**Hand-guided roll handling manipulator, free-standing**

**Who needs it and why**
- Converting and printing shops move rolls of film and paper from skids to machine stands. Two people lift them, or a truck damages them.
- One operator should pick up a lying roll, guide it by hand and set it down in any direction.

**The rolls**
- Up to 150 kg, 400 to 500 mm across and 1,100 to 2,000 mm wide.
- Cores of 76.2 mm (3 inch) bore, open at both ends. The outer wraps must not be touched.

**Reach and movement**
- Full load at up to 3.25 m from the machine's centre, and as close as 1.4 m with the roll lying across.
- At least 290° round the base.
- Core height from 225 mm to 2,200 mm above the floor, at any reach.
- Lifting at 80 mm/s, with a 15 mm/s creep speed.
- Controls stay 0.7 to 2.1 m above the floor.

**Site**
- Indoors, no floor anchors. Floors may be 1 in 100 out of level.
- Footprint within 1.6 m square, height within 5.3 m, mass within 3,100 kg.
- Moved by fork truck, forks 150 × 50 mm.
- Supply: 230 V single phase, 10 A; air at 6 bar.

**Safety**
- Righting moment at least 1.33 times the tipping moment at full load and reach.
- It refuses an overload before it can tip.
- Loss of power, air or lifting pull must not drop the roll or let the machine drift.
- The roll cannot be released while it hangs.

**Business**
- 12 a year, built to order.
- A middle-priced product: cost matters, but less than safe handling. Processes and suppliers are open.

The designer's answer:

**What the roll does to the machine**

1. **The hard case is the shortest roll, not the longest.** Pushed against its stop, a 1,100 mm roll has its centre 460 mm off the tool's turning axis, so it acts at 3.71 m. My mass estimates are 127 kg for the tool, whose centre lies about 0.3 m toward the handle, 74 kg for the outer arm and 182 kg for the carriage with inner arm. With 150 kg of roll the lift pulls 533 kg, or 5.23 kN. The moment at the base is about 13 kN·m.

**Keeping full reach at every height**

2. **A turning mast, a vertical carriage and two level arms.** A parallelogram arm is lighter. But over the brief's 1,975 mm of height a 1,750 mm arm swings 34° each way and loses 300 mm of reach. A plain jib with a hanging tool keeps its reach, but a hanging tool cannot be pushed into a core. Level arms of 1,500 and 1,750 mm give 3.25 m and fold to 0.88 m.

3. **Ballast instead of a wider base.** The feet stand 1,304 mm apart, so the tipping edge is 652 mm from the centre. Three 400 × 1,300 × 100 mm slabs weigh 408 kg each and give 3 × 408 × 0.652 = 800 kg·m. Roll, tool and outer arm pull with 459 + 368 + 127 = 954 kg·m. Without the slabs the rest of the machine would not hold that. With them, all that doesn't lift weighs 2,367 kg and holds 2,367 × 0.652 = 1,543 kg·m, less about 70 for rails, boom and hoist. I estimate a ratio of 1.5. Two tunnels, 188 × 88 mm inside, take the forks.

**Lifting with the pull near the load**

4. **A bought chain hoist.** It is rated at 630 kg, or 6.18 kN, and its clutch is set to 5.9 kN, against 5.23 kN, with speeds of 80 and 15 mm/s. A counterweight loses: it cannot balance the tool both empty and with 150 kg.

5. **The chain pulls 1,050 mm out from the mast's axis.** That leaves 7.4 kN·m for the carriage. Its working rollers are 700 mm apart on two rails, so each carries 7.4 / 0.70 / 2 = 5.3 kN. A chain beside the rails would add 4.8 kN·m. Eight 52 mm track rollers on eccentrics take up the tolerance of welded rails.

6. **A slack chain is caught.** The chain pulls on a lever that holds a pawl 3 mm off a rack. If the pull goes, a spring throws the pawl onto ledges 50 mm apart. A fall from one to the next ends in a blow of 533 × 9.81 × 0.05 = 260 J; what it does to pawl, pin, rack screws and arms must be worked out before release. The lever's pivot is a load-measuring pin.

7. **The mast is 200 × 200 × 10 mm tube.** 13 kN·m over about 425 cm³ is 31 MPa. It stands on a bought four-point slewing ring. The worst of the inner ring's twelve M12 screws, on 284 mm, sees 4 × 13 / (12 × 0.284) = 15 kN.

**Joints that swing by hand and stay put**

8. **The elbow bears about 6.4 kN·m.** Two 60 mm taper roller bearings, 141 mm between centres, take 45 kN each; their static rating is above 100 kN. Elbow and swivel share one hub, spindle and bearing set. With the elbow at a right angle this moment twists the inner arm, a 150 × 200 × 8 mm tube: 6.4 × 10⁶ / (2 × 142 × 192 × 8) = 15 MPa shear. The fork head is therefore a closed box.

9. **No swing motors.** The operator guides by hand; how hard he must push a full roll has yet to be measured. Spring-applied, air-released brakes hold all three joints. Each presses with 3.6 kN on both disc faces; at friction 0.35 that is 2,520 N. At 240 mm it gives 605 N·m on the slew, and at 130 mm 328 N·m on elbow and swivel. A floor 1 in 100 out of level asks 130 and 64 N·m. Release takes about 4.3 bar.

**Holding a roll only by its core**

10. **A C-frame with a 70 mm mandrel.** Outside clamps would touch the wraps. The mandrel has 3 mm of room all round in the core. An air cylinder pulls two 12° cones under three jaws, which open to 79.5 mm.

11. **A hook closes the far end.** It swings down over the nose and stops the roll sliding off. The nose bends into the hook's eye only under the longer rolls, so the 70 × 6 mm tube is sized as a cantilever: 1.54 kN·m from a 2,000 mm roll and 0.3 from its own weight, over 17.8 cm³, is 103 MPa. Between stop ring and hook arm 2,200 mm are free.

12. **Release depends on load.** With the tool empty, the chain's pull is 3.75 kN. Jaws and hook open only near that value, and only while a strain sensor feels under 30 kg on the mandrel. A check valve keeps the grip shut if air fails.

13. **The handle latches upright, level or hanging.** A fixed handle would travel the full 2.3 m with the tool. A link keeps the pendant's keys toward the operator.

**Making twelve a year**

- Frames: sawn tube and laser- or plasma-cut plate, welded; S355, with S235 in the base and the handle. No dies or castings pay at this volume.
- Bearing seats: short weldments are machined first, then joined to long tubes, so no 4 m mast goes on a mill.
- Turned parts: hubs, spindles, brakes and mandrel fittings. Spindles, clevis pins and wedge are 42CrMo4.
- Racks and wear strips: 450 HB plate, screwed on.
- Control box and lid: folded DC01 with welded corners.
- Bought: hoist, slewing ring, bearings, rollers, cylinders, valves, switchgear, pendant, and a rotary union with slip rings.

**Lines that must turn, lift and fold**

- The supply cable is gripped on the slewing axis and twists 164° each way.
- One cable and two hoses hang in a loop to the carriage and pass the elbow in a slack bight.
- Cable and air pass the swivel through the union, so the tool turns without end.

**Assembly and service**

1. Level the base; bolt on pedestal, slewing ring and disc.
2. Fit racks and strips to the lying mast, then raise and bolt it. Fit the slew brake and hang the hoist.
3. Offer up the carriage, bolt on its roller pairs through the side notches and set the eccentrics.
4. Pin the hoist's chain to the lever and set the pawl.
5. Slide the outer arm into the fork, put in the sleeve, drop in the spindle and preload it. Fit the elbow brake.
6. Fit post, swivel brake, tool and lines. Test empty and at 125% load, then set the monitor.

Roller pairs, brakes and mandrel unbolt as units. Hand holes open pedestal and mast.

**Check against the brief**

| Target | Verdict |
|---|---|
| 150 kg at 3.25 m | Met by calculation for static load: the highest stress above is 103 MPa, and S355 yields at 355 MPa. Fatigue of the welds has to be worked out; proof load to be tested |
| In to 1.4 m | Met: the arms fold to 0.88 m, and at 1.4 m a 500 mm roll lying across stays 0.16 m off the base's corner |
| 290° | Met: 329° |
| Core 225 to 2,200 mm | Met: 200 to 2,480 mm between limit switches |
| Rolls and cores | Met: 2,200 mm free, 105 mm from a 500 mm roll to the beam |
| 80 and 15 mm/s | Met by the hoist's rating |
| Controls 0.7 to 2.1 m | Missed: about 0.8 to 1.85 m, if the operator resets the handle. Lowering stops when a hanging handle is 0.7 m above the floor; but left upright, it rises with the tool to about 3 m, and left level, it sinks to about 0.2 m. Before release the hoist must be made to stop at these limits too, and to go on that way only once the handle is latched at a height between them. The model does not have this: its one switch sees upright and level alike, and does not feel the latch. Switches for the three latched places, the hoist's cams for them and their ways through the slip ring have to be worked out |
| Footprint, height | Met: 1.40 m, 4.79 m |
| Mass 3,100 kg | Specified at 2,750 kg, which is what the parts add up to. To be weighed |
| Forks | Met: 188 × 88 mm inside the tunnels |
| 230 V 10 A, 6 bar | Met in running: 7 A for the hoist and under 1 A for the controls; starting current to be tested |
| Stability 1.33 | About 1.5 by estimate, on the 2,750 kg; to be tested |
| Overload | Raising is cut at 173 kg, and the clutch slips at 218 kg; to be tested |
| Loss of power, air or pull; 1 in 100 floor | Brakes hold by calculation; the blow on the pawl to be worked out, then pawl and trapped air to be tested |
| No release while hanging | To be tested |
| Middle price | Not costed: bought units, welding, machining and assembly have to be priced for twelve a year before release |

**Trade-offs I accept**

- A pull at the tool's handle end, turned outward at full reach, tips the base from about 245 kg. A clutch set to 6.3 kN, just above the hoist's rating, would slip only at 260 kg and leave the load monitor as the only guard. So it is set to 5.9 kN: it slips at 5,900 / 9.81 − 383 = 218 kg and still lifts the 125% test load, which pulls 5.6 kN. That is only 5% above the test load's pull and 4% below the (245 + 383) × 9.81 = 6,160 N at which the base tips. So the 383 kg must be weighed before the setting is fixed, and how closely the clutch keeps it has to be tested.
- The brakes resist only about 190 N at the tool. They hold it; they do not stop a hard shove.
- There is no tilt axis, so cores must lie level.

design.py (build123d, millimetres) builds the pieces and their assembly, and ends with product, the parts list, where each made piece names the folder of its shop programs. Its other words: bodies: what moves as one, the first standing still; joins: how the copies of a body hold; joints: a tree, each at 0 in the pose drawn; stops: copies that meet at the end of a range; loops: pins that close a linkage; couples: gears, screws, belts and cables; followers: pushed along until they touch; springs: their two ends; cables: drawn only; order: each copy with the way it comes from, and how far; show: about six seconds of the product at work; bends: pressed aside as the other moves; carries: the load of its use; yearly: how many are made in a year; spec: the ratings, loads, sizes and flows of such a product; drives: what moves each axis; tools: tool points with their payload; unit: two parts of one bought reducer or screw. Part 1 of 5:

FILE: design.py
"""Mast-type roll manipulator: 150 kg at 3.25 m, swung by hand and lifted by a chain hoist."""

from math import acos, asin, atan2, cos, degrees, hypot, radians, sin, tan

from build123d import *


SLEW, ELBOW, SWIVEL = 198, 72, -2
INNER_REACH, OUTER_REACH = 1500, 1750
ARM_Z = 1460
LIFT_TRAVEL, ELBOW_FOLD = 2300, 150


# Base
BASE, BASE_LOW, DECK_Z, DECK_T = 1400, 40, 280, 20
WALL_AT, WALL_T, WALL_H = 690, 8, DECK_Z - DECK_T - BASE_LOW
RIB_AT = 240
TUNNEL, TUNNEL_AT, TUNNEL_L = (200, 100, 6, 12), 330, 1390
SLAB, SLAB_PITCH = (400, 1300, 100), 460
FOOT_BLOCK, FOOT_BLOCK_T = 60, 40
FOOT_AT = WALL_AT - WALL_T - FOOT_BLOCK / 2

# Pedestal and slewing ring
SOLE, SOLE_T = 660, 25
SOLE_BOLTS = [(x, y) for x in (-285, 285) for y in (-285, -120, 120, 285)]
PIPE_D, PIPE_WALL = 320, 10
GUSSET = (130, 260, 12)
RING_D, RING_BORE, RING_RACE, RING_Z, RING_H, RING_STEP = 420, 250, 335, 760, 72, 8
OUTER_PCD, INNER_PCD, RING_BOLTS, RING_THREAD = 386, 284, 12, 28
OUTER_BORE = RING_RACE + 4
RING_NIPPLES, RING_PORT_L = 6, 14  # sunk grease nipples, round the outer ring at the height of its race
FLANGE_T, PILOT_H, PILOT_PLAY = 25, 5, 0.2  # each ring's seat is milled round its pilot after welding
PEDESTAL_TIES, MAST_TIES = 270, 150  # hole circles for the tie rods that hold the flanges on the mill
PIPE_Z = DECK_Z + SOLE_T
PIPE_L = RING_Z - FLANGE_T - PIPE_Z
INLETS, INLET_Z = (80, 105), 520  # bearings of the power and air inlets
ANCHOR_Z, ANCHOR = 570, (44, 8)  # a strip whose gland holds the supply cable on the slewing axis: its width and thickness
HAND_HOLE, HAND_HOLE_AT, HAND_COVER, HAND_PITCH = 110, (90, 640), (54, 150, 3), 130  # its bearing and height; its cover's angle, height and thickness
STOP_R, STOP_PIN, STOP_HOLE, FLANGE_EAR, STOP_SLEEVE = 340, (35, 100), 37, 86, (150, 50)  # the sleeve cushions the loaded arms; the brake passes over it, and it lifts off past the disc
STOP_HOLE_R = STOP_R + (STOP_HOLE - STOP_PIN[0]) / 2  # each pin is welded in against the inner side of its plasma-cut hole
POST_ANGLE, PIN_ANGLE = 30, 300  # the stop on the pedestal and its pin on the mast
SLEW_DISC_D, SLEW_BRAKE_R, SLEW_BRAKE_ANGLE, BRAKE_EAR_R = 520, 240, 240, 262

# Mast, rails and boom
MAST_TUBE, MAST_TOP, MAST_CAP_T = (200, 200, 10, 20), 4780, 10
FACE = MAST_TUBE[0] / 2
RING_TOP = RING_Z + RING_H + RING_STEP
MAST_FOOT = RING_TOP + FLANGE_T
STUB_L = 200  # the mast's lowest length goes on the mill with the flange, and is then butt-welded on
MAST_L = MAST_TOP - MAST_CAP_T - MAST_FOOT - STUB_L
TOP_HOLE, TOP_COVER, TOP_PCD = 130, (172, 3), 152  # hand hole in the mast's cap
RAIL, RAIL_GAP, RAIL_L = (80, 40, 10), 62, 3700  # both rails are welded on against one gauge bar
RAIL_X = FACE + RAIL[0] / 2
RACK_Z, RACK_L, RACK_T, RACK_PITCH, RACK_FIRST = 875, 1850, 8, 50, 40
STRIP_T = 5  # the followers run between the rack and a wear strip
RACK_BACK, RACK_ROOT, RACK_TIP, RACK_BOLT_X = 110, 180, 190, 130
RACK_BOLTS, RACK_SINK = [125 + 400 * k for k in range(5)], 22.4
BUFFER, BUFFER_STUD, BUFFER_Y, LOW_BUFFER_X, BUFFER_LUG_T = 40, 23, 81, 152, 25
BOOM_TUBE, BOOM_Z, BOOM_L, BOOM_CAP_T = (120, 180, 6, 12), 4680, 1010, 8
BOOM_CLIPS, BOOM_CLIP_Z, CLIP_WAY = (380, 740), 4700, (-12, 6.5)  # the hoist's cable lies on the boom's far side
CHAIN_X, SHEAVE_R, HOIST_Z = 1050, 30, 4480
HOIST_X = CHAIN_X - SHEAVE_R
HANGER_W, HANGER_T, HANGER_PITCH, HANGER_LOW, HANGER_HIGH, HANGER_HOLE = 180, 12, 120, 85, 220, 16.5
HOIST_RATIO = 112  # 2840 rpm at the motor for 4.8 m/min; 630 kg, of which carriage, arms, tool and roll take 530
INVERTER_X = -130
BAG = [(4395, 944, 132, 110), (4290, 918, 156, 130), (4150, 895, 185, 150), (4020, 875, 190, 150), (3950, 870, 140, 115), (3925, 870, 60, 50)]  # z, x, length, width

# Controls, all on the mast's far side and back
BOX, BOX_Z, SHEET_T, SHEET_R, LID_RIM = (196, 480, 120), 1640, 1.5, 1.5, 26
DIN_ROWS, DIN_PITCH, DIN_L = (160, 20), 140, 170
BOX_WAYS = [(x, -65) for x in (-60, -20, 20, 60)]  # supply, control, air unit and hoist cables
GLAND, FINE_PITCH, GROMMET = 20, 1.5, 25  # M20 x 1.5 for cables, plain holes for hoses
LID_PLAY, LID_PITCH, LID_HOLE, STANDOFF_D = 1, (166, 180), 6.5, 4.2  # the play is on each side, before the powder coat
LID_TAB, LID_POST = (22, 24, 2), (7.1, 12)  # four screws draw the lid down onto posts, which are pressed into tabs
GLAND_HOLE = GLAND + 0.5
EARTH_RING, EARTH_BARREL, EARTH_ANGLE, EARTH_WASHER_T = (6.4, 12, 0.8), (4.5, 8, 17), -60, 0.7  # an earth wire's lug, and the lock washer that bites through the paint
LID_EARTH, SOLE_EARTH_R = (0, 200), 70
CORNER_GAP, GASKET = 0.2, (10, 3)  # the corners of box and lid are welded shut; the lid's foam is squeezed by a third
LID_BUTTONS, BUTTON_D, BUTTON_HOLE, BUTTON_DEPTH = [(x, -185) for x in (-60, -12, 24, 60)], 22, 22.5, 45  # stop, reset, up and down
BOARD, BOARD_AT, BOARD_HOLES, STANDOFF_H = (150, 100, 1.6), -165, (140, 90), 10
BOARD_PLUGS = {"supply": (-54, 30), "control": (-20, 30), "air": (20, 30), "hoist": (50, 30), "guards": (50, 12), "lid": (15, 12)}
AIR_UNIT_AT, AIR_UNIT_PITCH = (-40, 1080), 150
AIR_FEED, HOSE_ENTRY = (-18, 960), (55, 1790)
LOOP_Z, LOOP_EXIT_Z, LOOP_EXITS = 3300, 3500, {"control": -32, "air": 0, "brake": 32}
# Two equal brackets, on the mast and on the carriage, hold the hanging loop clear of rail, side plate and rollers
LOOP_LEGS, LOOP_CARRIAGE_Z, LOOP_LOW = (175, 385), 1230, 995
LOOP_BRACKET, LOOP_REACH, LOOP_ENDS, LOOP_WEB = (40, 5), 60, (-150, 42), -85  # width and thickness; ends and web are measured from the clamp

# Carriage and inner arm
CAR_LOW, CAR_HIGH, CAR_BACK, SIDE_T = -360, 490, 112, 12  # from the arm's centre line
SIDE_OUTLINE = [(CAR_BACK, CAR_LOW), (270, CAR_LOW), (270, -290), (560, -70), (560, 110), (340, CAR_HIGH), (CAR_BACK, CAR_HIGH)]
BACK_X, BACK_T = 218, 12
FOLLOWER_D, FOLLOWER_W, FOLLOWER_STUD, FOLLOWER_COLLAR, FOLLOWER_THROW = 47, 24, (40.5, 21), (24, 18), 1  # KRE 47: stud and thread, eccentric collar
FOLLOWER_BLOCK, FOLLOWER_FOOT, FOLLOWER_PITCH, FOLLOWER_WINDOW = (40, 150, 20), 22, 60, 46  # a socket reaches the nuts through the window
FOLLOWER_Y, FOLLOWER_LEVELS = (RACK_T - STRIP_T) / 2, (CAR_LOW + 90, CAR_HIGH - 90)
# The slot is 2 mm wider than a follower. The outer follower of each pair is turned out to one track and the inner one stands in the middle, which leaves 1 mm of play
FOLLOWER_SET = (RAIL_GAP - RACK_T - STRIP_T - FOLLOWER_D) / 2 - 0.02
FOLLOWER_TURNS = [degrees(acos(offset / FOLLOWER_THROW)) for offset in (FOLLOWER_SET, 0, 0, FOLLOWER_SET)]
# Each corner of the carriage has a bolted-on pair of sealed track rollers on eccentrics, one for each flange of its rail, so that the carriage can neither pitch nor yaw
ROLLER_D, ROLLER_LEVELS, ROLLER_PITCH = 52, (CAR_LOW + 105, CAR_HIGH - 105), 60  # KRE 52, which has the stud of a KRE 47
ROLLER_SET, ROLLER_TURN = (RAIL[0] - 2 * RAIL[2] - ROLLER_D) / 2, degrees(acos(-0.02 / FOLLOWER_THROW))  # each is turned out until it just runs on its flange where the rail is narrowest
ROLLER_PLATE, ROLLER_BLOCK, ROLLER_NOTCH = (104, 190, 12), (50, 100, 15), (72, 122)  # block and rollers go in through a notch in the side plate
ROLLER_SCREWS, ROLLER_DOWELS = [(x, z) for x in (-10, 58) for z in (-80, 80)], [(58, z) for z in (-30, 30)]  # from the middle of the pair
INNER_TUBE, INNER_START, INNER_END = (150, 200, 8, 16), BACK_X + BACK_T, 980
SIDE_Y = INNER_TUBE[0] / 2
# The fork head is a closed box of two forks, two webs, a spacer and the arm's cap. It butts on the arm, and hands it the elbow's moment as plain torsion
ARM_CAP, FORK_T, FORK_GAP, FORK_W, FORK_ROOT_W, FORK_WIDEST = (180, 232, 20), 20, 204, 240, 160, (220, 330)
FORK_THROAT, FORK_SPACER_T, FORK_WEB_T, FORK_WEB_Y = 300, 20, 8, 63
FORK_L = INNER_REACH - INNER_END - ARM_CAP[2]
FORK_TOP, FORK_LOW = ARM_Z + FORK_GAP / 2 + FORK_T, ARM_Z - FORK_GAP / 2 - FORK_T
LIFT_DOWN = ARM_Z + CAR_LOW - MAST_FOOT - BUFFER
LIFT_UP = LIFT_TRAVEL - LIFT_DOWN

# Slack-chain catch and load pin
CATCH_T, LUG_H, LUG_BASE, LUG_R, KEEPER_AT = 12, 35, 70, 22, (0, -22)
LINK_AF, LINK_T, EYE_HEAD, EYE_REACH, LINK_NUT_AT, LINK_NUT_T = 18, 10, (34, 8), 54, 32, 6  # rod ends SA 12 C; their threads set the pawl's clearance
PAWL_AT, PAWL_Y = (INNER_START + LUG_H, 1712), (CATCH_T - RAIL_GAP) / 2
PAWL_L, PAWL_TIP_R, PAWL_CLEAR = 115, 2, 3
PAWL_OUT = degrees(asin((PAWL_AT[0] - RACK_TIP - PAWL_CLEAR - PAWL_TIP_R) / PAWL_L))
PAWL_THROW = degrees(asin((PAWL_AT[0] - RACK_ROOT - PAWL_TIP_R) / PAWL_L)) - PAWL_OUT
LEVER_AT, LINK_Z = (1100, FORK_TOP + LUG_H), 1660
CATCH_SPRING = dict(wire=2, outer=16, active_coils=8, free_length=50, fitted_length=32)
LEVER_EYE, LEVER_SEAT = (CHAIN_X - LEVER_AT[0], 115), (70, CATCH_SPRING["fitted_length"] - LUG_H)
LINK_L = LEVER_AT[0] - PAWL_AT[0] - 2 * (LINK_NUT_AT + LINK_NUT_T)
LOAD_PIN_HEAD, KEEPER_T = (24, 22), 4

# Elbow and swivel, which share hub, spindle, sleeve, bearings and seals
HUB_D, HUB_L = 130, 188
HUB_SEAT, CAP_PCD, HUB_SCREWS = 35, 113, 6
CIRCLIP, CIRCLIP_GROOVE = (82, 3), (98.5, 3.15)  # DIN 472 95: the cups bear on circlips, so that one bore runs right through
TAPER = (60, 95, 23)  # 32012 X
CUP_SEAT, NUT_PITCH = TAPER[1] - 0.06, 2  # the cups are pressed in; M60 x 2 for a KMK 12 nut
CONE_SEAT, SPINDLE_WAIST = TAPER[0] - 0.04, 59  # both cones slide on (f6), and the spindle is relieved between them
SEAL_D, SEAL_W, SPINDLE_BORE = 70, 10, 40
SPINDLE_FLANGE, SPINDLE_PCD, SPINDLE_PILOT = (120, 20), 96, (50, 10)
HUB_GAP = FORK_GAP / 2 + FORK_T - HUB_L / 2  # from the spindle's flange to the hub
COLLAR_L = HUB_GAP + HUB_SEAT - TAPER[2]
SLEEVE_AT, SLEEVE_L, NUT = HUB_GAP + HUB_L - HUB_SEAT + TAPER[2], 42, (80, 14)
SPINDLE_L = SLEEVE_AT + SLEEVE_L + NUT[1] + 3
KNOB_ANGLE = 240
OUTER_TUBE = (100, 150, 6, 12)
YOKE_R, YOKE_L, YOKE_W, YOKE_T, OUTER_CAP_T = 85, 190, 64, 10, 5  # a hub is bored with its two yokes on; only their tails are welded to the tube
# The yokes slide freely over the rolled tube. Once the set-up bar has squared the hub, a packer of 3, 4 or 5 mm, as the gap asks, goes under each tail, and one fillet covers its edge
PACKER_T, YOKE_CORNER = 4, 15
OUTER_START = HUB_D / 2 + YOKE_T + OUTER_CAP_T
OUTER_TOP, OUTER_LOW = ARM_Z + OUTER_TUBE[1] / 2, ARM_Z - OUTER_TUBE[1] / 2
# At each end of the fold a cellular buffer meets the outer arm's flank squarely. It takes 300 J in the 60 mm that are free, twice what the loaded arm has at 1 m/s
ELBOW_STOP, ELBOW_BUFFER, ELBOW_STUD, BUFFER_SEAT, BUFFER_POST = 560, (80, 120), 35, (92, 12), (80, 5)
FOLD_GAP = radians(180 - ELBOW_FOLD)
BUFFER_POST_L = ELBOW_STOP * tan(FOLD_GAP) - SIDE_Y / cos(FOLD_GAP) - OUTER_TUBE[0] / 2 - ELBOW_BUFFER[1] - BUFFER_SEAT[1]
DISC_D, DISC_PLATE, DISC_STOCK, PAD_R, DISC_SINK = 300, 6, 0.2, 130, 13.44
DISC_T = DISC_PLATE - 2 * DISC_STOCK  # all three discs are ground on both faces, and their tracks left bare
SWIVEL_Z = ARM_Z - HUB_L / 2 - HUB_GAP
DISC_Z = SWIVEL_Z - SPINDLE_FLANGE[1] - DISC_T
POST_HEAD_T = 30  # thick enough for blind threads over the post's wall
SWIVEL_CAP_H, UNION_PCD = 60, 72
UNION_NECK, UNION_SHANK, DRIVE_R = 60, 40, 24.5  # the union lifts out through the cap; a screw head on the spindle turns its rotor
UNION_Z, SPINDLE_TOP = ARM_Z + HUB_L / 2 + SWIVEL_CAP_H, ARM_Z - HUB_L / 2 - HUB_GAP + SPINDLE_L
LAMP_FOOT, LAMP_DROP, LAMP_BRACKET, LAMP_ENDS, LAMP_WEB, LAMP_HOLE = (-110, -85), 110, (40, 3), (-122, 25), -60, 16.5

# Spring brakes: floating calipers with a pad on each face of the disc; 330 N m at elbow and swivel and 610 N m at the slew, at friction 0.35
BRAKE_D, BRAKE_H, BRAKE_BORE, BRAKE_FLOOR, BRAKE_PCD, BRAKE_SCREWS, BRAKE_CAP_T = 130, 119, 110, 26, 120, 6, 8
PISTON_Z, PISTON_T, STEM_D, BRAKE_REACH, BRAKE_LIFT = 37, 10, 25, 31, 1.5
PISTON_COLLAR, PAD_WEAR = 40, 4  # without a disc the collar meets the floor, while the seal is still 4.5 mm above the port
PAD_D, PAD_T, PAD_STUD = 40, 5, 9
BRAKE_SPRING = dict(wire=11, outer=76, active_coils=3, free_length=92, fitted_length=BRAKE_H - PISTON_Z - PISTON_T)  # 3.6 kN, ends ground, solid at 55; lifted off by 4.3 bar, or 4.8 with seal friction and a strong spring
SPRING_BOSS = (52, (BRAKE_SPRING["fitted_length"] - BRAKE_LIFT) / 2)
BRAKE_PORT_Z = BRAKE_FLOOR + 3
PILLARS, PILLAR_D, PILLAR_L, ANVIL_T = [(-38, y) for y in (-20, 20)], 20, BRAKE_REACH + DISC_T + PAD_T, 10
SEAT_T, SEAT_ENDS, BRAKE_HANGER, BRAKE_HANGER_R, SEAT_PITCH = 20, (-102, -22), (30, 80), 215, 50
SEAT_Z = DISC_Z - BRAKE_REACH + 4

# Tool frame; +x points at the operator
POST_TUBE, BEAM_TUBE, BEAM_Z, BEAM_ENDS, BEAM_CAP_T = (80, 80, 5, 10), (80, 120, 4, 8), 800, (-1175, 1440), 4
BEAM_Y, BEAM_TOP, BEAM_LOW = BEAM_TUBE[0] / 2, BEAM_Z + BEAM_TUBE[1] / 2, BEAM_Z - BEAM_TUBE[1] / 2
JOINT_PLATE, BEAM_PAD_T, POST_FLANGE_T, JOINT_BOLTS, JOINT_DOWELS = (260, 100), 20, 12, (210, 56), 150
DOWEL_PRESS, DOWEL_SLIP = 7.98, 8.03  # for ISO 2338 dowels
POST_Z, POST_HOSE_Z, BEAM_HOSE = BEAM_TOP + BEAM_PAD_T + POST_FLANGE_T, 1125, (20, 790)
MANDREL_Z = 385
LEG_X, LEG_LOW, LEG_CAP_T, LEG_FOOT_T = BEAM_ENDS[1] - POST_TUBE[0] / 2, 455, 10, 25
STRAP_X, STRAP, STRAP_ENDS, STRAP_BOLTS, TIE = 1060, (60, 12), (430, 790), (455, 490), (100, 8, 650)
COLLAR_T, COLLAR_R, COLLAR_TOP, COLLAR_BORE = 25, 55, 125, 70.2
HATCH, HATCHES, HATCH_Z, HATCH_SCREWS, HATCH_HOLES = (340, 34, 3), (1120, -110), 828, (-155, 0, 155), (-80, 80)
VALVE_BLOCK, VALVE_Z, VALVE_SCREWS, COVER_SCREWS = (56, 280, 36), 700, (-100, 0), (-120, 100)
VALVE_PORTS = [(-14, 122), (14, 122), (0, 96), (0, 70)]  # control cable, pendant cable, air, hook hoses
VALVE_COVER = (76, 330, VALVE_BLOCK[2] + SHEET_T - 1)
REGULATOR_X, REGULATOR_PITCH, CHECK_Z, CHECK_PITCH = 1215, 76, 630, 36
SWITCH_PORT, SWITCH_THREAD, SWITCH_L, PIPE_THREAD = (-26, 12, 17), 8, 36, (9.728, 0.907)  # the grip's pressure switch, in a G1/8 port of the check valve
ROLL_SENSOR_X, ROLL_SENSOR = 1100, (82, 20, 58)  # a strain sensor round the mandrel's root: its band's diameter and width, and the top of its case

# The handlebar latches upright, level or hanging, so that the operator can keep the pendant between 0.8 and 1.85 m above the floor; nothing yet makes him reset it when it is left upright or level
HANDLE_X, HANDLE_Z, HANDLE_D, HANDLE_WALL, HANDLE_BEND, HANDLE_L = 1150, 970, 32, 3, 64, 420
HINGE_Z, HINGE_R, BRACKET_T, FOOT_T = 350, 76, 20, 12
HINGE_HUB, HINGE_BUSH, HINGE_FLOAT, AXLE_BACK = (45, 70), (30, 34, 26, 42, 2), 0.3, 8  # a hub on a stub axle; a bush is bore, outside, length, and its flange's diameter and thickness
AXLE_D, AXLE_L = HINGE_BUSH[0] - 0.04, HINGE_HUB[1] + 2 * HINGE_BUSH[4] + HINGE_FLOAT
HANDLE_PAD, HANDLE_PAD_Z, HANDLE_PITCH = (45, 110, 20), 575, 40  # on the far leg
HANDLE_FOOT, HANDLE_LOW = (70, 140), 50  # its width and the centre of its upper end; where the bar begins
LATCH_R, LATCH_D, LATCH_THREAD, LATCH_LIFT, LATCH_ANGLES = 60, 8, 16, 10, (180, 90, 0)
LATCH_HOLE = LATCH_D + 0.2
SWING_STOP_R, SWING_GROOVE, SWING_PLAY = 38, (14, 7), 0.5  # an M8 screw's head runs in a half-round groove
# A proximity switch sees the foot's vane from upright to level. Without its signal the hoist stops lowering at HANDLE_ZONE, with the hanging handle 0.7 m above the floor
HANDLE_ZONE, VANE, SENSOR_AT, SENSOR_THREAD, SENSOR_L = 1020, (62, 72, -8), (84, 110), (12, 1), 45  # the vane's mean radius, width and first bearing; the switch's radius and bearing
HINGE_Y = BEAM_Y + STRAP[1] + HANDLE_PAD[2] + BRACKET_T
HANDLE_Y = HINGE_Y + HINGE_BUSH[4] + FOOT_T + HANDLE_D / 2
PENDANT, PENDANT_TILT, PENDANT_PLATE, PENDANT_SCREWS, PENDANT_LEAD_X = (236, 76, 50), 30, (250, 70, 5), (190, 50), 990
# The pendant turns on the bar. A link from a fixed crank keeps its keys toward the operator: tilted by 30, 60 and 90 degrees with the handle upright, level and hanging
TILT_ARM, TILT_ANGLE, TILT_T, TILT_EYE_R, TILT_LINK, CRANK_PITCH = 60, 120, 10, 12, (16, 8), 16  # the angle lies between the pendant's face and its lever
TILT_SCREW, TILT_BUSH = (10, 10, 13), (10, 12, 9, 18, 1)  # ISO 7379 shoulder screw: diameter, shoulder and M8 thread
PENDANT_BUSH, PENDANT_LUG_R, PENDANT_PIN = (32.3, 36, 12, 40, 2), 26, (5, 40)
TILT_EYE = TILT_ARM * sin(radians(PENDANT_TILT + TILT_ANGLE)), TILT_ARM * cos(radians(PENDANT_TILT + TILT_ANGLE))  # from the bar's axis
CRANK_R = -TILT_EYE[1]
TILT_LINK_L = hypot(TILT_EYE[0], HANDLE_Z - HINGE_Z)
TILT_Y = HINGE_Y + AXLE_L + TILT_T  # the crank's outer face
PENDANT_Y = TILT_Y + TILT_SCREW[1] + PENDANT[0] / 2 - HANDLE_Y

# Mandrel, for 76.2 mm (3 inch) cores
MANDREL_D, MANDREL_WALL, MANDREL_TUBE_L, SPIGOT_L = 70, 6, 1040, 20
SPIGOT_D = MANDREL_D - 2 * MANDREL_WALL - 0.4
HOUSING_D, HOUSING_L, HOUSING_BORE, HOUSING_DEPTH, HOUSING_PCD, FOOT_PCD = 110, 185, 78, 155, 94, 70
HOUSING_X, HOUSING_PORTS, PORT_HOLE, HOUSING_PILOT = LEG_X - LEG_FOOT_T - HOUSING_L, (47, 122), 25, (25, 6)
MANDREL_FLANGE_T, JAW_HOUSING_L, WEDGE_D = 20, 260, 40
JAW_X = HOUSING_X - MANDREL_FLANGE_T - MANDREL_TUBE_L - JAW_HOUSING_L / 2
NOSE_X, NOSE_LAND, NOSE_ANGLE, NOSE_PIN, NOSE_TIP = JAW_X - JAW_HOUSING_L / 2 - MANDREL_TUBE_L, 3, 15, (30, 18), 14
STOP_RING, NOSE_THREAD = (130, 20), (45, 1.5)  # M45 x 1.5 for the cylinder's nose
GRIP_NUT, GRIP_NOSE_L, GRIP_X = (60, 10), 34, HOUSING_X + 16  # the cylinder is turned until its ports are on top, and locked by the nut
JAW_L, JAW_T, JAW_TOP, JAW_BELLY, JAW_FOOT = 140, 12, 34, 21, 12  # the jaws open to 79.5 mm
GRIP_STROKE, WEDGE_ANGLE, WEDGE_NECK, CONES = 25, 12, 12, (-41, 59)  # small ends of the cones
WEDGE_ENDS, RETURN_RINGS, RETURN_RING = (-110, 100), (-30, 30), (58, 4)  # the rings as fitted, stretched from 50 mm
ROD_END, DRAWBAR_D = HOUSING_X - 65, 20
NIPPLE_D, NIPPLE_L, NIPPLES = 8, 10, (-45, 55)  # a sunk grease nipple under each cone

# Hook at the far end, which swings down over the mandrel's nose
HOOK_X, HOOK_Z, HOOK_TUBE, HOOK_ENDS, HOOK_HUB = -1220, 790, (60, 60, 3, 6), (-350, 24), (25, 79, 18)
HOOK_EYE, HOOK_EYE_T, HOOK_EYE_R = 56, 10, 40  # it hangs beyond the pivot, so that the load pulls it onto the nose
CHEEK_T, EAR, RAM_LUG_X, RAM_LUG_T, RAM_EYE_W = 8, 60, -345, 6, 16
HOOK_HOSE_X = -900
HOOK_SENSOR_X = 180  # where the piston stands when the hook is shut

# Pins: diameter, grip, the diameter and width of the groove for a DIN 6799 clip, and a washer that is left out where the stock runs thick
PIN_WASHER = (17, 30, 3)
SHORT_PIN, PIVOT_PIN = (12, 24, 9, 1.15, 0), (16, 38, 12, 1.35, PIN_WASHER[2])
HOOK_PIN, HANGER_PIN = (16, BEAM_TUBE[0] + 2 * CHEEK_T, *PIVOT_PIN[2:]), (16, BOOM_TUBE[0] + 2 * HANGER_T, *PIVOT_PIN[2:])
PIN_HEAD, PIN_FLOAT, PIN_TAIL, PIN_PLAY = 4, 0.3, 4, 0.2

# Hose clamps: each holds the control cable, the air hose and the brake hose
CLAMP_PITCH, CLAMP_H, CLAMP_WAYS = 60, 18, {"control": (-14, 10), "air": (0, 8), "brake": (13, 6)}
INNER_CLAMPS, OUTER_CLAMPS = (650, 1040), (640, 1030, 1420)
FLANK_CLAMP = (410, 1430)  # the lines climb the outer arm here, between the fork and its buffers
JUNCTION_AT, JUNCTION_PITCH = (840, 40), 130  # the cables' box and the brakes' manifold, under the inner arm

LEAD_IN = 1
PITCH = {3: 0.5, 4: 0.7, 5: 0.8, 6: 1, 8: 1.25, 10: 1.5, 12: 1.75, 16: 2, 20: 2.5, 24: 3}
CLEAR = {3: 3.4, 4: 4.5, 5: 5.5, 6: 6.6, 8: 9, 10: 11, 12: 13.5, 16: 17.5}
X, Y, Z = Vector(1, 0, 0), Vector(0, 1, 0), Vector(0, 0, 1)
CUT, UPRIGHT, HANGING = Mode.SUBTRACT, (Align.CENTER, Align.CENTER, Align.MIN), (Align.CENTER, Align.CENTER, Align.MAX)


# Places and features

def polar(r, angle):
    return r * cos(radians(angle)), r * sin(radians(angle))


def circle_of(pcd, count, start=0):
    return [polar(pcd / 2, start + 360 * k / count) for k in range(count)]


def corners_of(width, height):
    return [(x * width / 2, y * height / 2) for x in (-1, 1) for y in (-1, 1)]


def on(at, up, across=None):
    """The place at a point whose z axis points along up."""
    return Location(Plane(origin=at, z_dir=up, x_dir=across or (Y if abs(Vector(up).X) > 0.999 else (X - Vector(up) * Vector(up).X))))


def side(x, y, z):
    """Stands a plate upright in the x-z plane, its thickness toward -y."""
    return Pos(x, y, z) * Rot(90, 0, 0)


def level(points, z, up=Z):
    return [on((x, y, z), up) for x, y in points]


def drill(d, depth, places):
    with Locations(*places):
        Cylinder(d / 2, depth, align=HANGING, mode=CUT)


def tap_blind(d, depth, places):
    """A thread of that depth, its core drilled three pitches on, with the drill's point."""
    core, floor = round(d - PITCH[d] + 0.01, 1) / 2, depth + 3 * PITCH[d]
    drill(d, depth, places)
    drill(2 * core, floor, places)
    with Locations(*[place * Pos(0, 0, -floor) for place in places]):
        Cone(0, core, core * tan(radians(31)), align=HANGING, mode=CUT)


def countersink(d, head, depth, places):
    drill(CLEAR[d], depth, places)
    with Locations(*places):
        Cone(CLEAR[d] / 2, head / 2, (head - CLEAR[d]) / 2, align=HANGING, mode=CUT)


def led_in_bore(d, depth, place):
    drill(d, depth, [place])
    with Locations(place):
        Cone(d / 2, d / 2 + LEAD_IN, LEAD_IN, align=HANGING, mode=CUT)


def block(xs, ys, zs, mode=Mode.ADD):
    with Locations((min(xs), min(ys), min(zs))):
        Box(abs(xs[1] - xs[0]), abs(ys[1] - ys[0]), abs(zs[1] - zs[0]), align=Align.MIN, mode=mode)


def barrel(d, start, way, length, mode=Mode.ADD):
    with Locations(on(start, way)):
        Cylinder(d / 2, length, align=UPRIGHT, mode=mode)


def tube_section(tube, plane=Plane.XY):
    width, height, wall, radius = tube
    with BuildSketch(plane) as section:
        RectangleRounded(width, height, radius)
        RectangleRounded(width - 2 * wall, height - 2 * wall, radius - wall, mode=CUT)
    return section.sketch


def half_section(*points):
    """The outline of a turned piece from (radius, z) or (radius, z, chamfer)."""
    outline = []
    for before, point, after in zip(points[-1:] + points[:-1], points, points[1:] + points[:1]):
        corner = Vector(point[:2])
        outline += [corner + (Vector(other[:2]) - corner).normalized() * point[2] for other in (before, after)] if len(point) > 2 else [corner]
    with BuildSketch(Plane.XZ) as section:
        Polygon(*outline, align=None)
    return section.sketch


def hull(*circles):
    """The taut outline round circles (x, y, radius), given anticlockwise."""
    normals = [degrees(atan2(b[1] - a[1], b[0] - a[0]) - acos((a[2] - b[2]) / hypot(b[0] - a[0], b[1] - a[1]))) for a, b in zip(circles, circles[1:] + circles[:1])]
    rim = lambda c, angle: Vector(c[:2]) + Vector(polar(c[2], angle))
    with BuildSketch() as outline:
        with BuildLine():
            for k, (here, ahead) in enumerate(zip(circles, circles[1:] + circles[:1])):
                if here[2]:
                    ThreePointArc(rim(here, normals[k - 1]), rim(here, normals[k - 1] + (normals[k] - normals[k - 1]) % 360 / 2), rim(here, normals[k]))
                Line(rim(here, normals[k]), rim(ahead, normals[k]))
        make_face()
    return outline.sketch


def bent_section(thickness, radius, *points):
    """A bent strip seen from its edge, along its middle line."""
    with BuildSketch(Plane.XZ) as section:
        with BuildLine():
            FilletPolyline(*points, radius=radius + thickness / 2)
        trace(line_width=thickness)
    return section.sketch


def wall_length(angle, span):
    """At a closed corner the long wall covers the short wall's edge."""
    return span - (2 * (SHEET_T + CORNER_GAP) if angle % 180 else 0)


def tray(width, length, depth, walls, closed=False):
    """Sheet folded up on the named sides; underside on z = 0."""
    edge = SHEET_T + SHEET_R
    with BuildPart() as sheet:
        block((edge - width / 2, width / 2 - edge), (edge - length / 2, length / 2 - edge), (0, SHEET_T))
        for angle in walls:
            half, span = (width / 2, length) if angle % 180 == 0 else (length / 2, width)
            with BuildSketch(Plane.XZ.rotated((0, 0, angle))):
                with Locations((half - edge, 0)):
                    Rectangle(edge, depth, align=Align.MIN)
                fillet(vertices().group_by(Axis.X)[-1].sort_by(Axis.Y)[0], edge - 0.001)
                with Locations((half - SHEET_T - 10, SHEET_T + depth)):
                    RectangleRounded(20, 2 * depth, SHEET_R, mode=CUT)
            extrude(amount=span / 2 - edge - 1, both=True)
            if closed:
                with Locations(Rot(0, 0, angle) * Pos(half - SHEET_T / 2, 0, edge + 1)):
                    Box(SHEET_T, wall_length(angle, span), depth - edge - 1, align=UPRIGHT)
    return sheet.part


# Base

def make_deck_plate():
    with BuildPart() as plate:
        with BuildSketch():
            Rectangle(BASE, BASE / 2, align=(Align.CENTER, Align.MIN))
            fillet(vertices().group_by(Axis.Y)[-1], 20)
        extrude(amount=DECK_T)
        drill(16, DECK_T, level([p for p in SOLE_BOLTS if p[1] > 0], DECK_T))
    return plate.part


def make_base_wall():
    with BuildPart() as wall:
        with BuildSketch():
            Rectangle(2 * WALL_AT, WALL_H, align=(Align.CENTER, Align.MIN))
        extrude(amount=WALL_T)
    return wall.part


def make_cross_wall():
    with BuildPart() as wall:
        with BuildSketch():
            Rectangle(2 * (WALL_AT - WALL_T), WALL_H, align=(Align.CENTER, Align.MIN))
            with Locations((-TUNNEL_AT, 0), (TUNNEL_AT, 0)):
                RectangleRounded(TUNNEL[0] + 1, 2 * TUNNEL[1], TUNNEL[3], mode=CUT)
        extrude(amount=WALL_T)
    return wall.part


def make_fork_tunnel():
    with BuildPart() as tube:
        extrude(tube_section(TUNNEL, Plane.YZ), amount=TUNNEL_L / 2, both=True)
    return tube.part


def make_ballast_slab():
    with BuildPart() as slab:
        with BuildSketch():
            Rectangle(*SLAB[:2])
        extrude(amount=SLAB[2])
    return slab.part


def make_foot_block():
    with BuildPart() as foot:
        Box(FOOT_BLOCK, FOOT_BLOCK, FOOT_BLOCK_T, align=UPRIGHT)
        drill(24, FOOT_BLOCK_T, [Pos(0, 0, FOOT_BLOCK_T)])
    return foot.part


# Pedestal

def make_sole_plate():
    with BuildPart() as plate:
        with BuildSketch():
            RectangleRounded(SOLE, SOLE, 30)
        extrude(amount=SOLE_T)
        drill(CLEAR[16], SOLE_T, level(SOLE_BOLTS, SOLE_T))
        drill(6, SOLE_T, level([polar(SOLE_EARTH_R, INLETS[0])], SOLE_T))
    return plate.part


def inlet(angle):
    return on((*polar(PIPE_D / 2, angle), INLET_Z - PIPE_Z), (*polar(1, angle), 0))


HAND_COVER_AT = Pos(0, 0, HAND_HOLE_AT[1]) * Rot(0, 0, HAND_HOLE_AT[0])


def hand_screws(radius):
    return [on((radius, 0, z * HAND_PITCH / 2), X) for z in (-1, 1)]


def make_pedestal_pipe():
    hatch = Pos(0, 0, -PIPE_Z) * HAND_COVER_AT
    with BuildPart() as pipe:
        with BuildSketch():
            Circle(PIPE_D / 2)
            Circle(PIPE_D / 2 - PIPE_WALL, mode=CUT)
        extrude(amount=PIPE_L)
        drill(GLAND, 2 * PIPE_WALL, [inlet(angle) for angle in INLETS])
        drill(HAND_HOLE, 3 * PIPE_WALL, [hatch * on((PIPE_D / 2, 0, 0), X)])
        drill(6, 2 * PIPE_WALL, [hatch * place for place in hand_screws(PIPE_D / 2)])
    return pipe.part


def make_pedestal_cover():
    angle, height, thickness = HAND_COVER
    with BuildPart() as cover:
        with BuildSketch(Plane.XZ.rotated((0, 0, -angle / 2))):
            with Locations(((PIPE_D + thickness) / 2, 0)):
                Rectangle(thickness, height)
        revolve(axis=Axis.Z, revolution_arc=angle)
        drill(CLEAR[6], 2 * thickness, hand_screws(PIPE_D / 2 + thickness))
    return cover.part


def make_cable_anchor():
    width, thickness = ANCHOR
    with BuildPart() as anchor:
        with BuildSketch():
            SlotCenterPoint((PIPE_D / 4, 0), (0, 0), width)
            Circle(PIPE_D / 2 - PIPE_WALL, mode=Mode.INTERSECT)
        extrude(amount=thickness)
        drill(GLAND, thickness, [Pos(0, 0, thickness)])
    return anchor.part


def make_gusset():
    run, rise, thickness = GUSSET
    with BuildPart() as gusset:
        with BuildSketch():
            Polygon((15, 0), (run, 0), (run, 20), (20, rise), (0, rise), (0, 15), align=None)
        extrude(amount=thickness)
    return gusset.part


PEDESTAL_PILOT, MAST_PILOT = OUTER_BORE - PILOT_PLAY, RING_BORE - PILOT_PLAY
PEDESTAL_EARS, MAST_EARS = {0: STOP_HOLE_R}, {SLEW_BRAKE_ANGLE: BRAKE_EAR_R, PIN_ANGLE: STOP_HOLE_R}  # bearing: centre of the rounded end


def flange_outline(ears):
    with BuildSketch() as outline:
        Circle(RING_D / 2)
        for angle, reach in ears.items():
            SlotCenterPoint(polar(reach / 2, angle), polar(reach, angle), FLANGE_EAR)
    return outline.sketch


def ring_pilot(d, place):
    with Locations(place):
        Cylinder(d / 2, PILOT_H - LEAD_IN, align=UPRIGHT)
    with Locations(place * Pos(0, 0, PILOT_H - LEAD_IN)):
        Cone(d / 2, d / 2 - LEAD_IN, LEAD_IN, align=UPRIGHT)


def make_pedestal_flange():
    top = FLANGE_T + PILOT_H
    with BuildPart() as flange:
        extrude(flange_outline(PEDESTAL_EARS), amount=FLANGE_T)
        ring_pilot(PEDESTAL_PILOT, Pos(0, 0, FLANGE_T))
        drill(RING_BORE - 10, top, [Pos(0, 0, top)])
        drill(CLEAR[8], top, level(circle_of(PEDESTAL_TIES, 4, 45), top))
        drill(CLEAR[12], FLANGE_T, level(circle_of(OUTER_PCD, RING_BOLTS), FLANGE_T))
        drill(STOP_HOLE, FLANGE_T, [Pos(STOP_HOLE_R, 0, FLANGE_T)])
    return flange.part


SLEW_DISC_SCREWS = circle_of(OUTER_PCD, RING_BOLTS // 2, 180 / RING_BOLTS)


def disc_blank(outside, bore):
    with BuildSketch() as blank:
        Circle(outside / 2)
        Circle(bore / 2, mode=CUT)
    return blank.sketch


def make_slew_disc():
    with BuildPart() as disc:
        extrude(disc_blank(SLEW_DISC_D, OUTER_BORE + 6), amount=DISC_T)
        countersink(6, DISC_SINK, DISC_T, level(SLEW_DISC_SCREWS, DISC_T))
    return disc.part


def make_stop_pin():
    with BuildPart() as pin:
        Cylinder(STOP_PIN[0] / 2, STOP_PIN[1], align=UPRIGHT)
    return pin.part


# Mast

def caliper_guide(place, depth):
    """The pad's way, and the two holes that a brake's pillars slide in."""
    drill(PAD_D + 4, depth, [place])
    drill(PILLAR_D, depth, [place * Pos(p) for p in PILLARS])


SLEW_BRAKE = Rot(0, 0, SLEW_BRAKE_ANGLE) * Pos(SLEW_BRAKE_R, 0) * Rot(0, 0, 180)


def make_mast_flange():
    with BuildPart() as flange:
        extrude(flange_outline(MAST_EARS), amount=FLANGE_T)
        ring_pilot(MAST_PILOT, on((0, 0, 0), -Z))
        drill(120, FLANGE_T + PILOT_H, [Pos(0, 0, FLANGE_T)])
        drill(CLEAR[8], FLANGE_T + PILOT_H, level(circle_of(MAST_TIES, 4, 45), FLANGE_T))
        drill(CLEAR[12], FLANGE_T, level(circle_of(INNER_PCD, RING_BOLTS), FLANGE_T))
        drill(8, FLANGE_T, level([(LOW_BUFFER_X, -BUFFER_Y), (LOW_BUFFER_X, BUFFER_Y)], FLANGE_T))
        drill(STOP_HOLE, FLANGE_T, level([polar(STOP_HOLE_R, PIN_ANGLE)], FLANGE_T))
        caliper_guide(SLEW_BRAKE * Pos(0, 0, FLANGE_T), FLANGE_T)
    return flange.part


BOX_SEAT = side(0, -FACE, BOX_Z)
AIR_UNIT_SEAT = on((-FACE, *AIR_UNIT_AT), -X, -Y)
LOOP_SEATS = [side(LOOP_LEGS[0], -FACE, LOOP_Z), side(LOOP_LEGS[1], -SIDE_Y - SIDE_T, LOOP_CARRIAGE_Z)]
LOOP_WAYS = [side(x, -FACE, LOOP_EXIT_Z) for x in LOOP_EXITS.values()]
MAST_WAYS = [on((-FACE, *p), -X) for p in (HOSE_ENTRY, AIR_FEED)]
HOIST_WAY = side(40, -FACE, BOOM_CLIP_Z + CLIP_WAY[0])
CLIP_SEATS = [side(x, -BOOM_TUBE[0] / 2, BOOM_CLIP_Z) for x in BOOM_CLIPS]
AIR_UNIT_SCREWS = [AIR_UNIT_SEAT * Pos(0, y * AIR_UNIT_PITCH / 2) for y in (-1, 1)]
DIN_SCREWS = [(x * DIN_PITCH / 2, y) for y in DIN_ROWS for x in (-1, 1)]
BOX_SCREWS, EARTH_STUD = [(x * DIN_PITCH / 2, 15 - BOX[1] / 2) for x in (-1, 1)], (DIN_PITCH / 2, BOX[1] / 2 - 15)


def clamp_screws(clamp):
    return [clamp * Pos(x * CLAMP_PITCH / 2, 0) for x in (-1, 1)]


def make_mast_stub():
    down, wall = Pos(0, 0, -MAST_FOOT), MAST_TUBE[2]
    with BuildPart() as tube:
        extrude(tube_section(MAST_TUBE), amount=STUB_L)
        drill(6, wall, [down * AIR_UNIT_SCREWS[0]])
        drill(GROMMET, wall, [down * MAST_WAYS[1]])
    return tube.part


def make_mast_tube():
    down, wall = Pos(0, 0, -MAST_FOOT - STUB_L), MAST_TUBE[2]
    with BuildPart() as tube:
        extrude(tube_section(MAST_TUBE), amount=MAST_L)
        drill(6, wall, [down * BOX_SEAT * Pos(p) for p in DIN_SCREWS + BOX_SCREWS + [EARTH_STUD]] + [down * AIR_UNIT_SCREWS[1]])
        drill(GLAND, wall, [down * way for way in [BOX_SEAT * Pos(p) for p in BOX_WAYS] + LOOP_WAYS + [HOIST_WAY]])
        drill(GROMMET, wall, [down * MAST_WAYS[0]])
    return tube.part


def make_loop_bracket():
    width, t = LOOP_BRACKET
    with BuildPart() as bracket:
        extrude(bent_section(t, t, (LOOP_ENDS[0], t / 2), (LOOP_WEB, t / 2), (LOOP_WEB, LOOP_REACH - t / 2), (LOOP_ENDS[1], LOOP_REACH - t / 2)), amount=width / 2, both=True, dir=Y)
        drill(5, t, clamp_screws(Pos(0, 0, LOOP_REACH)))
    return bracket.part


TOP_SCREWS = circle_of(TOP_PCD, 4, 45)


def make_mast_cap():
    with BuildPart() as cap:
        with BuildSketch():
            RectangleRounded(MAST_TUBE[0] - 8, MAST_TUBE[1] - 8, MAST_TUBE[3] - 4)
            Circle(TOP_HOLE / 2, mode=CUT)
        extrude(amount=MAST_CAP_T)
        drill(6, MAST_CAP_T, level(TOP_SCREWS, MAST_CAP_T))
    return cap.part


def make_mast_cover():
    d, thickness = TOP_COVER
    with BuildPart() as cover:
        Cylinder(d / 2, thickness, align=UPRIGHT)
        drill(CLEAR[6], thickness, level(TOP_SCREWS, thickness))
    return cover.part


def rail_section():
    width, height, wall = RAIL
    with BuildSketch() as section:
        Rectangle(width, height, align=(Align.CENTER, Align.MIN))
        with Locations((0, wall)):
            Rectangle(width - 2 * wall, height, align=(Align.CENTER, Align.MIN), mode=CUT)
    return section.sketch


STRIP_SCREWS, RACK_SCREWS = [[on((x * (RAIL_X - RACK_BOLT_X), RAIL[2], RACK_Z + k * RACK_L + z - MAST_FOOT), Y) for k in (0, 1) for z in RACK_BOLTS] for x in (-1, 1)]


def make_near_rail():
    with BuildPart() as rail:
        extrude(rail_section(), amount=RAIL_L)
        countersink(10, RACK_SINK, RAIL[2], STRIP_SCREWS)
    return rail.part


def make_far_rail():
    with BuildPart() as rail:
        extrude(rail_section(), amount=RAIL_L)
        countersink(10, RACK_SINK, RAIL[2], RACK_SCREWS)
    return rail.part


def make_rack():
    ledges = [RACK_FIRST + k * RACK_PITCH for k in range(RACK_L // RACK_PITCH)]
    teeth = [p for z in ledges for p in ((RACK_ROOT, z - 25), (RACK_TIP, z - 8), (RACK_TIP, z), (RACK_ROOT, z))]
    with BuildPart() as rack:
        with BuildSketch():
            Polygon((RACK_BACK, 0), (RACK_ROOT, 0), *teeth, (RACK_ROOT, RACK_L), (RACK_BACK, RACK_L), align=None)
        extrude(amount=RACK_T)
        drill(10, RACK_T, level([(RACK_BOLT_X, z) for z in RACK_BOLTS], RACK_T))
    return rack.part


def make_wear_strip():
    with BuildPart() as strip:
        block((RACK_BACK, RACK_ROOT), (0, RACK_L), (0, STRIP_T))
        drill(10, STRIP_T, level([(RACK_BOLT_X, z) for z in RACK_BOLTS], STRIP_T))
    return strip.part


def make_buffer_lug():
    depth = BUFFER_Y - RAIL_GAP / 2 - RAIL[2]
    with BuildPart() as lug:
        with BuildSketch():
            with Locations((0, -depth)):
                Rectangle(RAIL[0] - 2 * RAIL[2] - 1, depth + 24, align=(Align.CENTER, Align.MIN))
            fillet(vertices().group_by(Axis.Y)[-1], 15)
        extrude(amount=BUFFER_LUG_T)
        drill(8, BUFFER_LUG_T, [Pos(0, 0, BUFFER_LUG_T)])
    return lug.part


def make_boom_tube():
    width, wall = BOOM_TUBE[0], BOOM_TUBE[2]
    with BuildPart() as tube:
        extrude(tube_section(BOOM_TUBE, Plane.YZ), amount=BOOM_L)
        drill(HANGER_HOLE, width, [on((HOIST_X + x * HANGER_PITCH / 2 - FACE, width / 2, HOIST_Z + HANGER_HIGH - BOOM_Z), Y) for x in (-1, 1)])
        drill(5, wall, [Pos(-FACE, 0, -BOOM_Z) * seat for seat in CLIP_SEATS])
    return tube.part


def end_cap(tube, thickness, inset):
    with BuildPart() as cap:
        with BuildSketch():
            RectangleRounded(tube[0] - 2 * inset, tube[1] - 2 * inset, tube[3] - inset)
        extrude(amount=thickness)
    return cap.part


def make_boom_cap():
    return end_cap(BOOM_TUBE, BOOM_CAP_T, 3)


HANGER_HOLES = [(x * HANGER_PITCH / 2, z) for z in (HANGER_HIGH, HANGER_LOW) for x in (-1, 1)]


def make_hanger_plate():
    edge = HANGER_W / 2 - 25
    with BuildPart() as plate:
        extrude(hull((-edge, HANGER_LOW, 25), (edge, HANGER_LOW, 25), (0, HANGER_HIGH, HANGER_W / 2)), amount=HANGER_T)
        drill(HANGER_HOLE, HANGER_T, level(HANGER_HOLES, HANGER_T))
    return plate.part


def clevis_pin(d, grip, groove, width, washer):
    """Head above z = 0, shank toward -z, with the groove for its E-clip."""
    r, seat = d / 2 - 0.04, -grip - washer - PIN_FLOAT
    tip = seat - width - PIN_TAIL
    with BuildPart() as pin:
        revolve(half_section((0, tip), (r, tip, 1), (r, seat - width), (groove / 2, seat - width), (groove / 2, seat), (r, seat), (r, 0), (d / 2 + 3, 0), (d / 2 + 3, PIN_HEAD, 0.5), (0, PIN_HEAD)), Axis.Z)
    return pin.part


def make_short_pin():
    return clevis_pin(*SHORT_PIN)


def make_pivot_pin():
    return clevis_pin(*PIVOT_PIN)


def make_hook_pin():
    return clevis_pin(*HOOK_PIN)


def make_hanger_pin():
    return clevis_pin(*HANGER_PIN)


# Control box

BOARD_POSTS = [(x, BOARD_AT + y) for x, y in corners_of(*BOARD_HOLES)]
LID, LID_SCREWS = [size + 2 * (LID_PLAY + SHEET_T) for size in BOX[:2]], corners_of(*LID_PITCH)
LID_Z = BOX[2] + 2 + SHEET_T


def make_control_box():
    with BuildPart() as box:
        add(tray(*BOX, (0, 90, 180, 270), closed=True))
        drill(CLEAR[6], SHEET_T, level(DIN_SCREWS + BOX_SCREWS + [EARTH_STUD], SHEET_T))
        drill(GLAND_HOLE, SHEET_T, level(BOX_WAYS, SHEET_T))
        drill(STANDOFF_D, SHEET_T, level(BOARD_POSTS, SHEET_T))
    return box.part

def make_box_lid():
    with BuildPart() as lid:
        add(tray(*LID, LID_RIM, (0, 90, 180, 270), closed=True))
        drill(LID_HOLE, SHEET_T, level(LID_SCREWS, SHEET_T))
        drill(CLEAR[6], SHEET_T, level([LID_EARTH], SHEET_T))
        drill(BUTTON_HOLE, SHEET_T, level(LID_BUTTONS, SHEET_T))
    return lid.part


def make_lid_tab():
    length, width, thickness = LID_TAB
    wall = (BOX[0] - LID_PITCH[0]) / 2 - SHEET_T
    with BuildPart() as tab:
        block((wall - length, wall), (-width / 2, width / 2), (0, thickness))
        fillet(edges().filter_by(Axis.Z).group_by(Axis.X)[0], 5)
        drill(LID_POST[0], thickness, [Pos(0, 0, thickness)])
    return tab.part


def make_interlock_board():
    with BuildPart() as board:
        with BuildSketch():
            Rectangle(*BOARD[:2])
            with Locations(*corners_of(*BOARD_HOLES)):
                Circle(1.6, mode=CUT)
        extrude(amount=BOARD[2])
    return board.part


# Carriage and inner arm

ROLLER_HOLES = [(way * ROLLER_SET, way * ROLLER_PITCH / 2) for way in (-1, 1)]  # the upper roller runs on the front flange


def make_side_plate():
    at_pairs = lambda points: level([(RAIL_X + x, z + y) for z in ROLLER_LEVELS for x, y in points], SIDE_T)
    with BuildPart() as plate:
        with BuildSketch():
            Polygon(*SIDE_OUTLINE, align=None)
            fillet(vertices().filter_by(lambda v: v.X > 300), 50)
            fillet(vertices().group_by(Axis.X)[0], 10)
            with Locations(*[(RAIL_X, z) for z in ROLLER_LEVELS]):
                RectangleRounded(*ROLLER_NOTCH, 8, mode=CUT)
        extrude(amount=SIDE_T)
        drill(10, SIDE_T, at_pairs(ROLLER_SCREWS))
        drill(DOWEL_PRESS, SIDE_T, at_pairs(ROLLER_DOWELS))
    return plate.part


def make_roller_plate():
    width, height, thickness = ROLLER_PLATE
    with BuildPart() as plate:
        with BuildSketch():
            with Locations((CAR_BACK + width / 2 - RAIL_X, 0)):
                RectangleRounded(width, height, 10)
        extrude(amount=thickness)
        drill(FOLLOWER_COLLAR[0], thickness, level(ROLLER_HOLES, thickness))
        drill(CLEAR[10], thickness, level(ROLLER_SCREWS, thickness))
        drill(DOWEL_SLIP, thickness, level(ROLLER_DOWELS, thickness))
    return plate.part


def make_roller_block():
    thickness = ROLLER_BLOCK[2]
    with BuildPart() as bar:
        Box(*ROLLER_BLOCK, align=UPRIGHT)
        drill(FOLLOWER_COLLAR[0], thickness, level(ROLLER_HOLES, thickness))
    return bar.part


def make_back_plate():
    with BuildPart() as plate:
        with BuildSketch():
            with Locations((0, (CAR_LOW + CAR_HIGH) / 2)):
                Rectangle(2 * SIDE_Y, CAR_HIGH - CAR_LOW - 20)
            with Locations((PAWL_Y, LINK_Z - ARM_Z)):
                Rectangle(CATCH_T + 2, 104, mode=CUT)
            with Locations(*[(FOLLOWER_Y, z) for z in FOLLOWER_LEVELS]):
                SlotCenterToCenter(FOLLOWER_PITCH, FOLLOWER_WINDOW, rotation=90, mode=CUT)
            Circle(10, mode=CUT)  # vents the arm
        extrude(amount=BACK_T)
    return plate.part


def make_follower_block():
    thickness = FOLLOWER_BLOCK[2]
    with BuildPart() as bar:
        Box(*FOLLOWER_BLOCK, align=UPRIGHT)
        drill(FOLLOWER_COLLAR[0], thickness, level([(0, y * FOLLOWER_PITCH / 2) for y in (-1, 1)], thickness))
    return bar.part


def make_follower_foot():
    with BuildPart() as foot:
        Box(FOLLOWER_BLOCK[0], FOLLOWER_BLOCK[2], FOLLOWER_FOOT, align=UPRIGHT)
    return foot.part


def make_inner_arm():
    half, wall = INNER_TUBE[1] / 2, INNER_TUBE[2]
    back = Pos(-INNER_START, 0, 0)
    with BuildPart() as tube:
        extrude(tube_section(INNER_TUBE, Plane.YZ), amount=INNER_END - INNER_START)
        drill(5, wall, clamp_screws(back * on((INNER_CLAMPS[0], 0, -half), -Z, Y)))
        drill(5, wall, [back * on((JUNCTION_AT[0] + x, y, -half), -Z) for x, y in corners_of(JUNCTION_PITCH, 2 * JUNCTION_AT[1])])
    return tube.part


def make_buffer_post():
    """Its far end is mitred to the inner arm's side."""
    d, wall = BUFFER_POST
    with BuildPart() as post:
        extrude(disc_blank(d, d - 2 * wall), amount=-BUFFER_POST_L - d)
        split(bisect_by=Plane(origin=(0, 0, -BUFFER_POST_L), z_dir=(sin(FOLD_GAP), 0, cos(FOLD_GAP))))
    return post.part


def make_buffer_seat():
    with BuildPart() as seat:
        extrude(disc_blank(BUFFER_SEAT[0], 12), amount=BUFFER_SEAT[1])
    return seat.part


def make_arm_cap():
    """It closes the fork head, and takes the arm's end on its other face."""
    with BuildPart() as cap:
        with BuildSketch():
            RectangleRounded(*ARM_CAP[:2], 5)
            Circle(20, mode=CUT)  # vents the fork head
        extrude(amount=ARM_CAP[2])
    return cap.part


def make_fork_spacer():
    with BuildPart() as spacer:
        Box(FORK_SPACER_T, 2 * SIDE_Y, FORK_GAP)
    return spacer.part


def make_fork_web():
    with BuildPart() as web:
        block((0, FORK_L - FORK_THROAT - FORK_SPACER_T), (-FORK_GAP / 2, FORK_GAP / 2), (0, FORK_WEB_T))
    return web.part


def fork_outline():
    """Widest over the spacer, where it bends most."""
    flank = [(-x, FORK_W / 2 - 50, 50) for x in FORK_WIDEST] + [(-FORK_L, FORK_ROOT_W / 2, 0)]
    return hull((0, 0, SIDE_Y), *flank, *[(x, -y, r) for x, y, r in flank[::-1]])


SPRING_STUD = (LEVER_AT[0] + LEVER_SEAT[0] - INNER_REACH, 0)


def make_upper_fork():
    with BuildPart() as fork:
        extrude(fork_outline(), amount=FORK_T)
        led_in_bore(SEAL_D, FORK_T, Pos(0, 0, FORK_T))
        drill(10, FORK_T, level(circle_of(SPINDLE_PCD, 6, 30), FORK_T))
        drill(6, FORK_T, level([SPRING_STUD], FORK_T))
        caliper_guide(Pos(-PAD_R, 0, FORK_T), FORK_T)
    return fork.part


def make_lower_fork():
    with BuildPart() as fork:
        extrude(fork_outline(), amount=FORK_T)
        led_in_bore(SEAL_D, FORK_T, on((0, 0, 0), -Z))
        drill(6, FORK_T, level([(x, 0) for x in LAMP_FOOT], FORK_T))
        tap_blind(5, 10, clamp_screws(on((INNER_CLAMPS[1] - INNER_REACH, 0, 0), -Z, Y)))
        drill(12, FORK_T, level([(x - PAD_R, y) for x, y in PILLARS], FORK_T))  # a driver reaches the brake's anvil through these
    return fork.part


def make_pivot_lug():
    with BuildPart() as lug:
        with BuildSketch():
            add(hull((-LUG_BASE / 2, -LUG_H, 0), (LUG_BASE / 2, -LUG_H, 0), (0, 0, LUG_R)))
        extrude(amount=CATCH_T)
        drill(PIVOT_PIN[0] + PIN_PLAY, CATCH_T, [Pos(0, 0, CATCH_T)])
        drill(5, CATCH_T, level([KEEPER_AT], CATCH_T))
    return lug.part


def make_lift_lever():
    (eye_x, eye_z), (seat_x, seat_z), heel = LEVER_EYE, LEVER_SEAT, -LUG_H
    with BuildPart() as lever:
        with BuildSketch():
            Polygon((-22, -22), (25, -22), (seat_x - 22, seat_z), (seat_x + 22, seat_z), (seat_x + 22, heel), (seat_x + 42, heel), (seat_x + 42, 30),
                    (20, 75), (eye_x + 16, eye_z + 18), (eye_x - 18, eye_z + 18), (eye_x - 18, eye_z - 18), (-22, 55), align=None)
            fillet(vertices().filter_by(lambda v: v.Y > 20 or v.X < 30), 10)
        extrude(amount=CATCH_T)
        drill(PIVOT_PIN[0], CATCH_T, [Pos(0, 0, CATCH_T)])
        drill(SHORT_PIN[0], CATCH_T, level([LEVER_EYE, (0, LINK_Z - LEVER_AT[1])], CATCH_T))
        tap_blind(6, 10, [on((seat_x, seat_z, CATCH_T / 2), -Y)])
    return lever.part


def make_catch_link():
    with BuildPart() as link:
        hexagon(LINK_AF, 0, LINK_L)
        tap_blind(12, 24, [on((0, 0, 0), -Z), Pos(0, 0, LINK_L)])
    return link.part


def make_pawl():
    tip, eye = polar(PAWL_L, 270 - PAWL_OUT), (0, LINK_Z - PAWL_AT[1])
    with BuildPart() as pawl:
        extrude(hull((0, 0, LUG_R), (*tip, PAWL_TIP_R), (*eye, 14)), amount=CATCH_T)
        drill(PIVOT_PIN[0] + PIN_PLAY, CATCH_T, [Pos(0, 0, CATCH_T)])
        drill(SHORT_PIN[0], CATCH_T, level([eye], CATCH_T))
    return pawl.part


def coil(spring):
    with BuildPart() as tube:
        with BuildSketch():
            Circle(spring["outer"] / 2)
            Circle(spring["outer"] / 2 - spring["wire"], mode=CUT)
        extrude(amount=spring["fitted_length"])
    return tube.part


def make_catch_spring():
    return coil(CATCH_SPRING)


def make_lamp_bracket():
    width, t = LAMP_BRACKET
    with BuildPart() as bracket:
        extrude(bent_section(t, t, (LAMP_ENDS[0], -t / 2), (LAMP_WEB, -t / 2), (LAMP_WEB, t / 2 - LAMP_DROP), (LAMP_ENDS[1], t / 2 - LAMP_DROP)), amount=width / 2, both=True, dir=Y)
        drill(CLEAR[6], t, level([(x, 0) for x in LAMP_FOOT], 0))
        drill(LAMP_HOLE, t, [Pos(0, 0, t - LAMP_DROP)])
    return bracket.part


# Elbow, outer arm and swivel

KNOB_SEAT = on((*polar(HUB_D / 2, KNOB_ANGLE), 0), (*polar(1, KNOB_ANGLE), 0))
HUB_HOLES = circle_of(CAP_PCD, HUB_SCREWS, 30)
